**Upper chamber liner, 300 mm plasma etcher: hand-over**

The fab's chamber has a round process well with a pump beside it. Plasma attacks the walls and polymer flakes onto wafers. They need a removable upper liner that shields the wall and returns RF current to ground. It is swapped at each wet clean.

**Targets**
- 150 a year, lots of ten to twenty; price under 9,000 euros
- One person lifts it: 16 kg at most
- CF4, O2, Cl2 and HBr plasma; no copper or zinc contamination
- 1e-5 mbar base pressure; factor 2 on yield wherever air meets vacuum
- 500 W into the liner, chamber at 40 °C: liner below 90 °C
- Refurbished at least twice
- Round wall to 110 mm depth; below it, a pump passage 24 mm high or more

**Neighbours** (mm; x from well axis toward slit, depths below lid)
- Lid: flat disc, R280, no groove; O-ring AS568-388
- Chamber top: depth 7; free for x -590 to 303, y ±320
- Cavity: R270 round the well, R165 round the pump at x -375, joined by tangents
- Chamber O-ring, with RF gasket outside it: 2 to 14 beyond the cavity's edge
- Guide pins: Ø10, ±34° on R295
- M6 threads: (276.3, ±100.6), (205.8, ±216.9), (-150.1, ±264.6)
- M5 threads: (-327.4, ±211.8), (-341.8, ±207.6)
- Showerhead: Ø455; gap 0.5 to 3
- Slit: 336 x 50, depth 75; wafer and blade sweep 312 x 14
- Sight beam: Ø25, 110° clockwise from the slit seen from above, depth 68
- Temperature probe: Ø7.5, 106.3° anticlockwise, depth 55, against the liner's outside
- Lower liner's rim: inside R260 and R155, top at depth 149; lap at least 3

The maker is a machine shop for vacuum parts. Dedicated tooling may cost 15,000 euros in all.

---

## Where the air gets in

The lid's O-ring runs only round the process opening. Everything on the liner's upper side outside that ring is in room air, while its underside is in vacuum as far out as the chamber's O-ring. So the part over the pump carries one bar, and the air presses the liner down onto its seat. The screws don't carry that load.

Heat is a load too: 500 W that leaves mainly through the flange. I draw the liner resting on its flange, so depth below the lid reads as height.

## Roofing the pump without a 40 kg block

The wafer needs a round wall to 110 mm depth, and the gas must then turn sideways to the pump. That calls for a deck over the pump lobe.

| Layout | Result |
|---|---|
| Deck just under the flange | Well opens sideways at wafer height; misses the 110 mm round wall |
| Low deck, solid up to the lid | 84,000 mm² x 112 mm x 2.7 g/cm³ adds 25 kg; about 39 kg |
| Low deck, pocket behind it open to the air side | 14 kg; the deck must carry one bar |

I take the third. The deck's underside in the tool is at 122 mm, which leaves 27 mm above the lower liner's rim.

The air load on the deck is 84,000 mm² x 0.101 MPa = 8.5 kN. From the well's wall to the lobe's end the deck spans 262 mm, less than its width across. Taken as a simply supported strip, a 10 mm deck sees 0.75 x 0.101 x (262/10)² = 52 MPa. Yield is about 230 MPa in plate this thick. A 6 mm deck would reach 144 MPa and miss factor 2. An 8 mm deck would pass at 81 MPa, but bend twice as far under the air and the cutter. At 10 mm the strip sags 5 x 0.101 x 262⁴ / (32 x 69,000 x 10³) = 1.1 mm.

## A wall between too hot and too heavy

From the cavity's R270 I take 2 mm of clearance, a 5 mm fillet at the wall's foot and the wall itself. With 8 mm of wall the well is R255 inside, and the lobe R150.

The hottest place is the strip of wall below the wafer slot, because its heat must go round the slot's ends. Spread over a full cylinder of R255, 147 mm high, 500 W is about 2,120 W/m².

- Sideways, over 183 mm: 2,120 x 0.183² / (2 x 167 x 0.008) = 27 K
- Up the wall, over 147 mm: 17 K by the same formula

That makes about 84 °C before contact losses and the crowding of heat at the slot's ends. A 5 mm wall would give about 110 °C. A 12 mm wall adds more than 3 kg and breaks the mass limit.

The pocket's walls also hold one bar. As a strip 112 mm high, they see 0.75 x 0.101 x (112/8)² = 15 MPa. The one toward the well also carries about half the deck's load to the sides: as a beam 8 x 122 mm, 4,250 x 454 / 8 / (8 x 122² / 6) = 12 MPa. The lid's air load, π x 245² x 0.101 = 19 kN, rests on the liner too; the 41% of it toward the pump would add 22 MPa here.

## Fitting a seal groove into 7 mm

The lid is flat, so the O-ring groove goes into the liner's back. It is 482 mm inside, 7.3 mm wide and 4 mm deep, and squeezes the 5.33 mm cord by 25%. Vacuum pulls the ring against the inner groove wall, which its 481.4 mm bore already fits.

A flat 7 mm lip would leave 3 mm under the groove. I join lip and well with a 22 mm cove, which leaves at least 4.3 mm. The cove also removes the corner where polymer would build up. The opening is 458 mm, 1.5 mm clear of the showerhead all round.

## Ground path and seal on one band

Hard anodising insulates, so the flange keeps a bare band 12 mm wide, from 17 to 29 mm outside the wall's inner face. The chamber's O-ring uses its inner part and the RF gasket its outer part, on the air side. The fillet leaves 4 mm of flat inside the band.

The notches reach to 5 mm from the band. They are 11 mm wide for the 10 mm pins, with flared mouths. Six 7 mm and four 5.5 mm holes match the threads; the screw heads stand outside the lid's disc. The flange is flatter toward the slit valve and ends at x 299.

## Openings that disturb the plasma least

| Wafer slot | Open area | Verdict |
|---|---|---|
| 336 x 50 mm, as the slit | 16,800 mm² | Needlessly large break in the round wall |
| 336 x 20 mm | 6,700 mm² | Chosen: 3 mm above and below the sweep, 12 mm each side |

The sight port is 32 mm. The probe gets a blind 8 mm seat, 3 mm deep plus the drill point. That leaves 2.6 mm of wall, so the probe never meets plasma.

At the rim, a tongue 3.5 mm thick and 6 mm high drops inside the lower liner. It overlaps by 5 mm with a 1.5 mm side gap, so plasma has no straight way out.

## One piece, cut from plate

| Route | Why it wins or loses |
|---|---|
| Casting | Pores hold gas and spoil the anodising |
| Forging | A die this size doesn't fit the tooling budget at 150 a year |
| Welded ring, deck and flange | Seams trap gas, lose temper and anodise unevenly |
| Machined plate | Chosen: sound metal, standard cutters, much scrap |

Stainless steel would weigh about 41 kg. Aluminium grades rich in copper or zinc would contaminate wafers. 6061-T6 is light, holds little of either and anodises well. Sprayed yttria would resist plasma longer, but adds a costly outside job at every refurbishment. The price aim settles it for hard anodising.

| Piece and stage | Process | What it asks of the shape |
|---|---|---|
| Liner, 6061-T6: blank | Sawn from 160 mm plate | 154 mm height fits the plate |
| Roughing | Milled from both sides | No undercuts; R20 pocket corners admit a cutter near 40 mm for the 112 mm depth |
| Resting | Stress relief, unclamped | Stock left on thin walls |
| Round faces | Vertical lathe | Opening, cove, well and groove share one axis; the lathe must swing more than 1,150 mm |
| Deck, rim, slot, port, holes | Five-axis mill | Rounded slot corners |
| Coat | 50 µm hard anodising, sealed; band masked | Edges rounded 1 mm, hole and groove mouths chamfered 0.5 mm, so the oxide cracks less |

Nothing is bought in for the liner. O-rings, gasket, screws and pins belong to the chamber.

## Into the chamber

1. Fit the lower liner, then the chamber's O-ring and RF gasket.
2. Lower the liner rim first; the pins enter the notches. The teardrop outline allows only one heading.
3. Tighten the ten screws crosswise.
4. Lay the lid's O-ring in its groove and close the lid.
5. Pump down and test for leaks.

## Check against the brief

| Target | Verdict |
|---|---|
| 16 kg | Met: 5.19 million mm³ x 2.7 g/cm³ = 14 kg |
| Factor 2 on yield | Met at the deck: about 4.4. Not shown for the well's wall: it is curved, and the twist this adds must be worked out before release |
| Round wall to 110 mm | Met: to 121 mm, above the deck's rounded edge |
| Pump passage 24 mm | Met: 27 mm, about 26 mm with the deck bent by the air; less only in the 5 mm corner radius |
| Room on the chamber top | Met: x -574 to 299, y ±307 |
| Showerhead gap 0.5 to 3 mm | Met: 1.0 to 2.0 mm with 0.5 mm play in the screw holes |
| Wafer and blade sweep | Met: 336 x 20 mm |
| Sight beam 25 mm | Met: 32 mm port |
| Lap of 3 mm | Met: 5 mm |
| No copper or zinc contamination | To be tested on wafers; 6061 holds little of either |
| Below 90 °C | Not shown: 84 °C leaves 6 K for contact losses and crowding at the slot. Work out both before release, thicken the wall below the slot if they take more, then test |
| 1e-5 mbar | To be tested for leaks |
| Plasma resistance, RF return | To be tested in the chamber |
| Two refurbishments | To be tested; three coats take about 0.15 mm off the 8 mm wall |
| Under 9,000 euros | Not costed; needs a quote for lots of ten to twenty, with fixtures priced apart as tooling; served by one piece, standard plate and anodising |
| Tooling under 15,000 euros | Not costed; served by having no dies |

Weak spots I accept, unless marked open:

- An 890 x 630 x 160 mm blank weighs 242 kg, so about 94% becomes chips.
- Seal and gasket share a 12 mm band, so both must be placed accurately. Bare metal inside the O-ring sees stray process gas. Open: Cl2 and HBr can corrode it, so the anodising must reach under the O-ring, whose exact line the fab has yet to give.
- The slot still breaks the round wall and disturbs the gas flow.
- The lid's seal land lies inside the chamber's seat, and toward the pump only the well's wall holds it up. Open: its sag under the air load must be calculated before release, then tested with the seal.

design.py (build123d, millimetres) builds the pieces and their assembly, and ends with product, the parts list, where each made piece names the folder of its shop programs. Its other words: order: each copy with the way it comes from, and how far; part_of: the larger machine; yearly: how many are made in a year; spec: the ratings, loads, sizes and flows of such a product; tolerances: datums, sizes and fits that matter, by piece.

FILE: design.py
"""Upper liner of a 300 mm plasma etch chamber, resting on its flange. The origin is on the axis of the process well."""
import math

from build123d import *


# Wall: the process well and the pump lobe, joined by straight sides
WELL_R, LOBE_R, LOBE_X = 255, 150, -375
HEIGHT, WALL, FOOT_R = 154, 8, 5
SIDE_ANGLE = math.degrees(math.asin((WELL_R - LOBE_R) / -LOBE_X))
TONGUE_W, TONGUE_H = 3.5, 6  # laps into the lower liner
EDGE_R = 1  # hard anodising cracks on sharp edges

# Lip round the showerhead, deck over the pump port
OPENING_R, LIP_T, COVE_R = 229, 7, 22
DECK_Z, DECK_R = 122, 5
DECK_T, POCKET_R = 10, 20  # pocket behind the deck

# Flange. "Along" runs on a straight side from the well toward the lobe, "out" from the wall's inner face.
FLANGE_T, LOBE_OUT, WELL_OUT, FRONT_OUT = 7, 49, 52, 44
STEP_ALONG, STEP_H, CORNER_R = 142, 8, 5
NOTCH_ANGLE, NOTCH_W, NOTCH_DEPTH, NOTCH_MOUTH, NOTCH_R = 34, 11, 18, 32, 3
SCREW_D, SCREW_OUT, SCREW_ALONG = 7, 41, 70  # M6 clearance, ISO 273 coarse
WELL_SCREWS = ((20, 39), (46.5, 44))  # angle, out
PAIR_D, PAIR_OUT, PAIR_ALONG = 5.5, 40, (255, 270)  # M5 clearance, ISO 273 medium
HOLE_CHAMFER = 0.5
BAND_IN, BAND_OUT = 17, 29  # flush bare land for the chamber's O-ring and, outside that, its RF gasket

# Openings in the wall
SLOT_W, SLOT_H, SLOT_Z, SLOT_R = 336, 20, 75, 4  # width of slit 300
PORT_D, PORT_ANGLE, PORT_Z = 32, 110, 68
PROBE_D, PROBE_Z = 8, 55
PROBE_DEPTH, DRILL_POINT = 3, 118  # blind

# Face groove for the lid's O-ring, AS568-388 (481.4 x 5.33)
GROOVE_R, GROOVE_W, GROOVE_DEPTH, GROOVE_BREAK, GROOVE_ROOT_R = 241, 7.3, 4, 0.5, 0.5


def polar(radius, angle, z=0):
    return Vector(radius, 0, z).rotate(Axis.Z, angle)


def on_side(along, out, z=0):
    """A point by the near straight side."""
    return Vector(-along, -WELL_R - out, z).rotate(Axis.Z, -SIDE_ANGLE)


def both_sides(points):
    """The far half of the flange mirrors the near half."""
    return [Vector(p.X, side * p.Y) for side in (1, -1) for p in points]


SCREW_PLACES = both_sides([*(polar(WELL_R + out, -angle) for angle, out in WELL_SCREWS), on_side(SCREW_ALONG, SCREW_OUT)])
PAIR_PLACES = both_sides([on_side(along, PAIR_OUT) for along in PAIR_ALONG])
FLANGE_R, FRONT_X, REAR_X = WELL_R + WELL_OUT, WELL_R + FRONT_OUT, LOBE_X - LOBE_R - LOBE_OUT
STEP_ROOT, STEP_TIP = on_side(STEP_ALONG + STEP_H, LOBE_OUT), on_side(STEP_ALONG, LOBE_OUT + STEP_H)
ARC_END = math.degrees(math.atan2(STEP_TIP.Y, STEP_TIP.X) + math.acos(FLANGE_R / STEP_TIP.length))
PORT = Plane(polar(WELL_R + 2 * WALL, PORT_ANGLE, PORT_Z), z_dir=polar(1, PORT_ANGLE))
PROBE = Plane(on_side(0, WALL, PROBE_Z), z_dir=on_side(0, 0))


def teardrop(out):
    """The wall's inner outline, moved outward by out."""
    well, lobe = on_side(0, out), Vector(LOBE_X, 0) + polar(LOBE_R + out, -90 - SIDE_ANGLE)
    with BuildSketch() as outline:
        with BuildLine():
            ThreePointArc(well, (WELL_R + out, 0), (well.X, -well.Y))
            ThreePointArc(lobe, (LOBE_X - LOBE_R - out, 0), (lobe.X, -lobe.Y))
            mirror(Line(well, lobe), Plane.XZ)
        make_face()
    return outline.sketch


def flange_outline():
    """Steps out toward the well, and is flatter between the notches, where the slit valve stands."""
    lobe = Vector(LOBE_X, 0) + polar(LOBE_R + LOBE_OUT, -90 - SIDE_ANGLE)
    with BuildSketch() as outline:
        with BuildLine():
            ThreePointArc(polar(FLANGE_R, -NOTCH_ANGLE), (FRONT_X, 0), polar(FLANGE_R, NOTCH_ANGLE))
            ThreePointArc(lobe, (REAR_X, 0), (lobe.X, -lobe.Y))
            mirror(CenterArc((0, 0), FLANGE_R, ARC_END, -NOTCH_ANGLE - ARC_END), Plane.XZ)
            mirror(Polyline(polar(FLANGE_R, ARC_END), STEP_TIP, STEP_ROOT, lobe), Plane.XZ)
        make_face()
        fillet(outline.vertices().filter_by_position(Axis.X, STEP_ROOT.X - 1, STEP_TIP.X + 1), CORNER_R)
        with PolarLocations(FLANGE_R, 2, -NOTCH_ANGLE, 2 * NOTCH_ANGLE, endpoint=True):
            SlotOverall(2 * NOTCH_DEPTH, NOTCH_W, mode=Mode.SUBTRACT)
            RegularPolygon(NOTCH_MOUTH / 2, 4, mode=Mode.SUBTRACT)
        fillet([v for v in outline.vertices() if v.X > 0 and Vector(v).length > FLANGE_R - (NOTCH_MOUTH - NOTCH_W) / 2], NOTCH_R)
    return outline.sketch


def pocket_outline():
    """The lobe, less the wall of the well."""
    with BuildSketch() as outline:
        add(teardrop(0))
        Circle(WELL_R + WALL, mode=Mode.SUBTRACT)
        fillet(outline.vertices().group_by(Axis.X)[-1], POCKET_R)
    return outline.sketch


def edges_at(builder, z):
    return builder.edges().filter_by(Plane.XY).filter_by_position(Axis.Z, z - 0.01, z + 0.01)


def at_radius(edge, radius):
    return abs(math.hypot(edge.center().X, edge.center().Y) - radius) < 0.01


def make_liner():
    with BuildPart() as liner:
        # Flange, wall and tongue
        extrude(flange_outline(), FLANGE_T)
        fillet(edges_at(liner, FLANGE_T), EDGE_R)
        extrude(teardrop(WALL), HEIGHT - TONGUE_H)
        fillet(liner.edges(Select.NEW), FOOT_R)
        fillet(edges_at(liner, HEIGHT - TONGUE_H), EDGE_R)
        extrude(teardrop(TONGUE_W), HEIGHT)

        # Well, cove and lip
        with BuildSketch(Plane.XZ.rotated((0, 0, 180))) as well:
            Polygon((0, 0), (OPENING_R, 0), (OPENING_R, LIP_T), (WELL_R, LIP_T), (WELL_R, HEIGHT), (0, HEIGHT), align=None)
            fillet(well.vertices().sort_by_distance((WELL_R, LIP_T))[0], COVE_R)
        revolve(axis=Axis.Z, mode=Mode.SUBTRACT)
        fillet([e for e in edges_at(liner, LIP_T) if at_radius(e, OPENING_R)], EDGE_R)

        # Recess down to the deck
        with BuildPart(mode=Mode.SUBTRACT) as recess:
            extrude(Pos(Z=DECK_Z) * teardrop(0), HEIGHT)
            fillet(edges_at(recess, DECK_Z), DECK_R)
        fillet(edges_at(liner, HEIGHT), EDGE_R)
        deck_edges = liner.edges().filter_by_position(Axis.Z, DECK_Z - 1, DECK_Z + DECK_R)
        fillet([e for e in deck_edges if at_radius(e, WELL_R)], EDGE_R)

        # Pocket and seal groove in the back
        extrude(pocket_outline(), DECK_Z - DECK_T, mode=Mode.SUBTRACT)
        fillet(edges_at(liner, DECK_Z - DECK_T), DECK_R)
        fillet(edges_at(liner, 0), EDGE_R)
        with BuildSketch():
            Circle(GROOVE_R + GROOVE_W)
            Circle(GROOVE_R, mode=Mode.SUBTRACT)
        extrude(amount=GROOVE_DEPTH, mode=Mode.SUBTRACT)
        chamfer([e for e in edges_at(liner, 0) if at_radius(e, GROOVE_R) or at_radius(e, GROOVE_R + GROOVE_W)], GROOVE_BREAK)
        fillet(edges_at(liner, GROOVE_DEPTH), GROOVE_ROOT_R)

        # Wafer slot, sight port and probe seat
        with BuildSketch(Plane.YZ), Locations((0, SLOT_Z)):
            RectangleRounded(SLOT_W, SLOT_H, SLOT_R)
        extrude(amount=FLANGE_R, mode=Mode.SUBTRACT)
        fillet(liner.edges(Select.NEW), EDGE_R)
        with Locations(PORT):
            Hole(PORT_D / 2, 3 * WALL)
        fillet(liner.edges(Select.NEW), EDGE_R)
        with Locations(PROBE):
            CounterSinkHole(PROBE_D / 2, PROBE_D / 2 + HOLE_CHAMFER, PROBE_DEPTH, 90)
        with Locations(Plane(on_side(0, WALL - PROBE_DEPTH, PROBE_Z), z_dir=-PROBE.z_dir)):
            Cone(PROBE_D / 2, 0, PROBE_D / 2 / math.tan(math.radians(DRILL_POINT / 2)), align=None, mode=Mode.SUBTRACT)

        # Flange holes, chamfered on both faces
        for d, places in ((SCREW_D, SCREW_PLACES), (PAIR_D, PAIR_PLACES)):
            with Locations(*places), Locations(Pos(Z=FLANGE_T), Rot(X=180)):
                CounterSinkHole(d / 2, d / 2 + HOLE_CHAMFER, FLANGE_T, 90)
    return liner.part


if __name__ == "__main__":
    assembly = Compound(children=[
        Location() * make_liner(),  # Liner-1
    ])

product = {
    "name": "Upper chamber liner",
    "yearly": 150,
    "part_of": "plasma etch chamber for 300 mm wafers",
    "pieces": {"Liner": {
        "folder": "liner",
        "material": "aluminium 6061-T6",  # stretched plate, 6061-T651
        "finish": "#232b3d anodised aluminium",  # hard anodised and sealed, but bare on the flange's band
    }},
    "order": [{"put": ["Liner-1"]}],
    "tolerances": {"Liner": {
        "general": "ISO 2768-mK",
        "datums": [[0, -WELL_R - BAND_OUT, FLANGE_T], [0, -WELL_R, SLOT_Z], list(on_side(STEP_ALONG, WALL, SLOT_Z))],
        "features": [
            {"at": [0, -WELL_R - BAND_OUT, FLANGE_T], "place": 0.05, "ra": 0.8},
            {"at": [0, -WELL_R, 0], "place": 0.05, "ra": 0.8},
            {"at": [0, -GROOVE_R - GROOVE_W / 2, GROOVE_DEPTH], "place": 0.05, "ra": 0.8},
            {"at": [0, -OPENING_R, LIP_T / 2], "size": "H9", "position": 0.1},
            {"at": [0, -WELL_R - TONGUE_W, HEIGHT - TONGUE_H / 2], "size": "h11", "position": 0.2},
            *({"at": [p.X, p.Y, FLANGE_T / 2], "position": 0.2} for p in SCREW_PLACES + PAIR_PLACES),
        ],
    }},
    "spec": {
        "size": [FRONT_X - REAR_X, 2 * FLANGE_R, HEIGHT], "grams": 14000,
        "mates": [
            ["Liner-1", "chamber body seat", [0, 0, FLANGE_T], [0, 0, 1]],
            ["Liner-1", "lid O-ring AS568-388", [0, 0, 0], [0, 0, -1]],
            ["Liner-1", "lap joint at the rim", [0, 0, HEIGHT - TONGUE_H], [0, 0, 1]],
            ["Liner-1", "slit 300", [WELL_R + WALL, 0, SLOT_Z], [1, 0, 0]],  # an unsealed passage in line with the slit, as wide but lower
        ],
        "loads": [{"on": "Liner-1", "newtons": 8500, "way": [0, 0, 1], "at": [LOBE_X, 0, DECK_Z - DECK_T]}],  # 1 bar over the whole pocket floor
        "vacuum": ["Liner-1"], "mbar": 1e-5, "bake_c": 90, "range_c": [20, 90], "celsius": [5, 90], "watts": 500, "wafer": 300,
        "wetted": ["Liner-1"], "meets": ["CF4 plasma", "O2 plasma", "Cl2", "HBr"],
    },
}
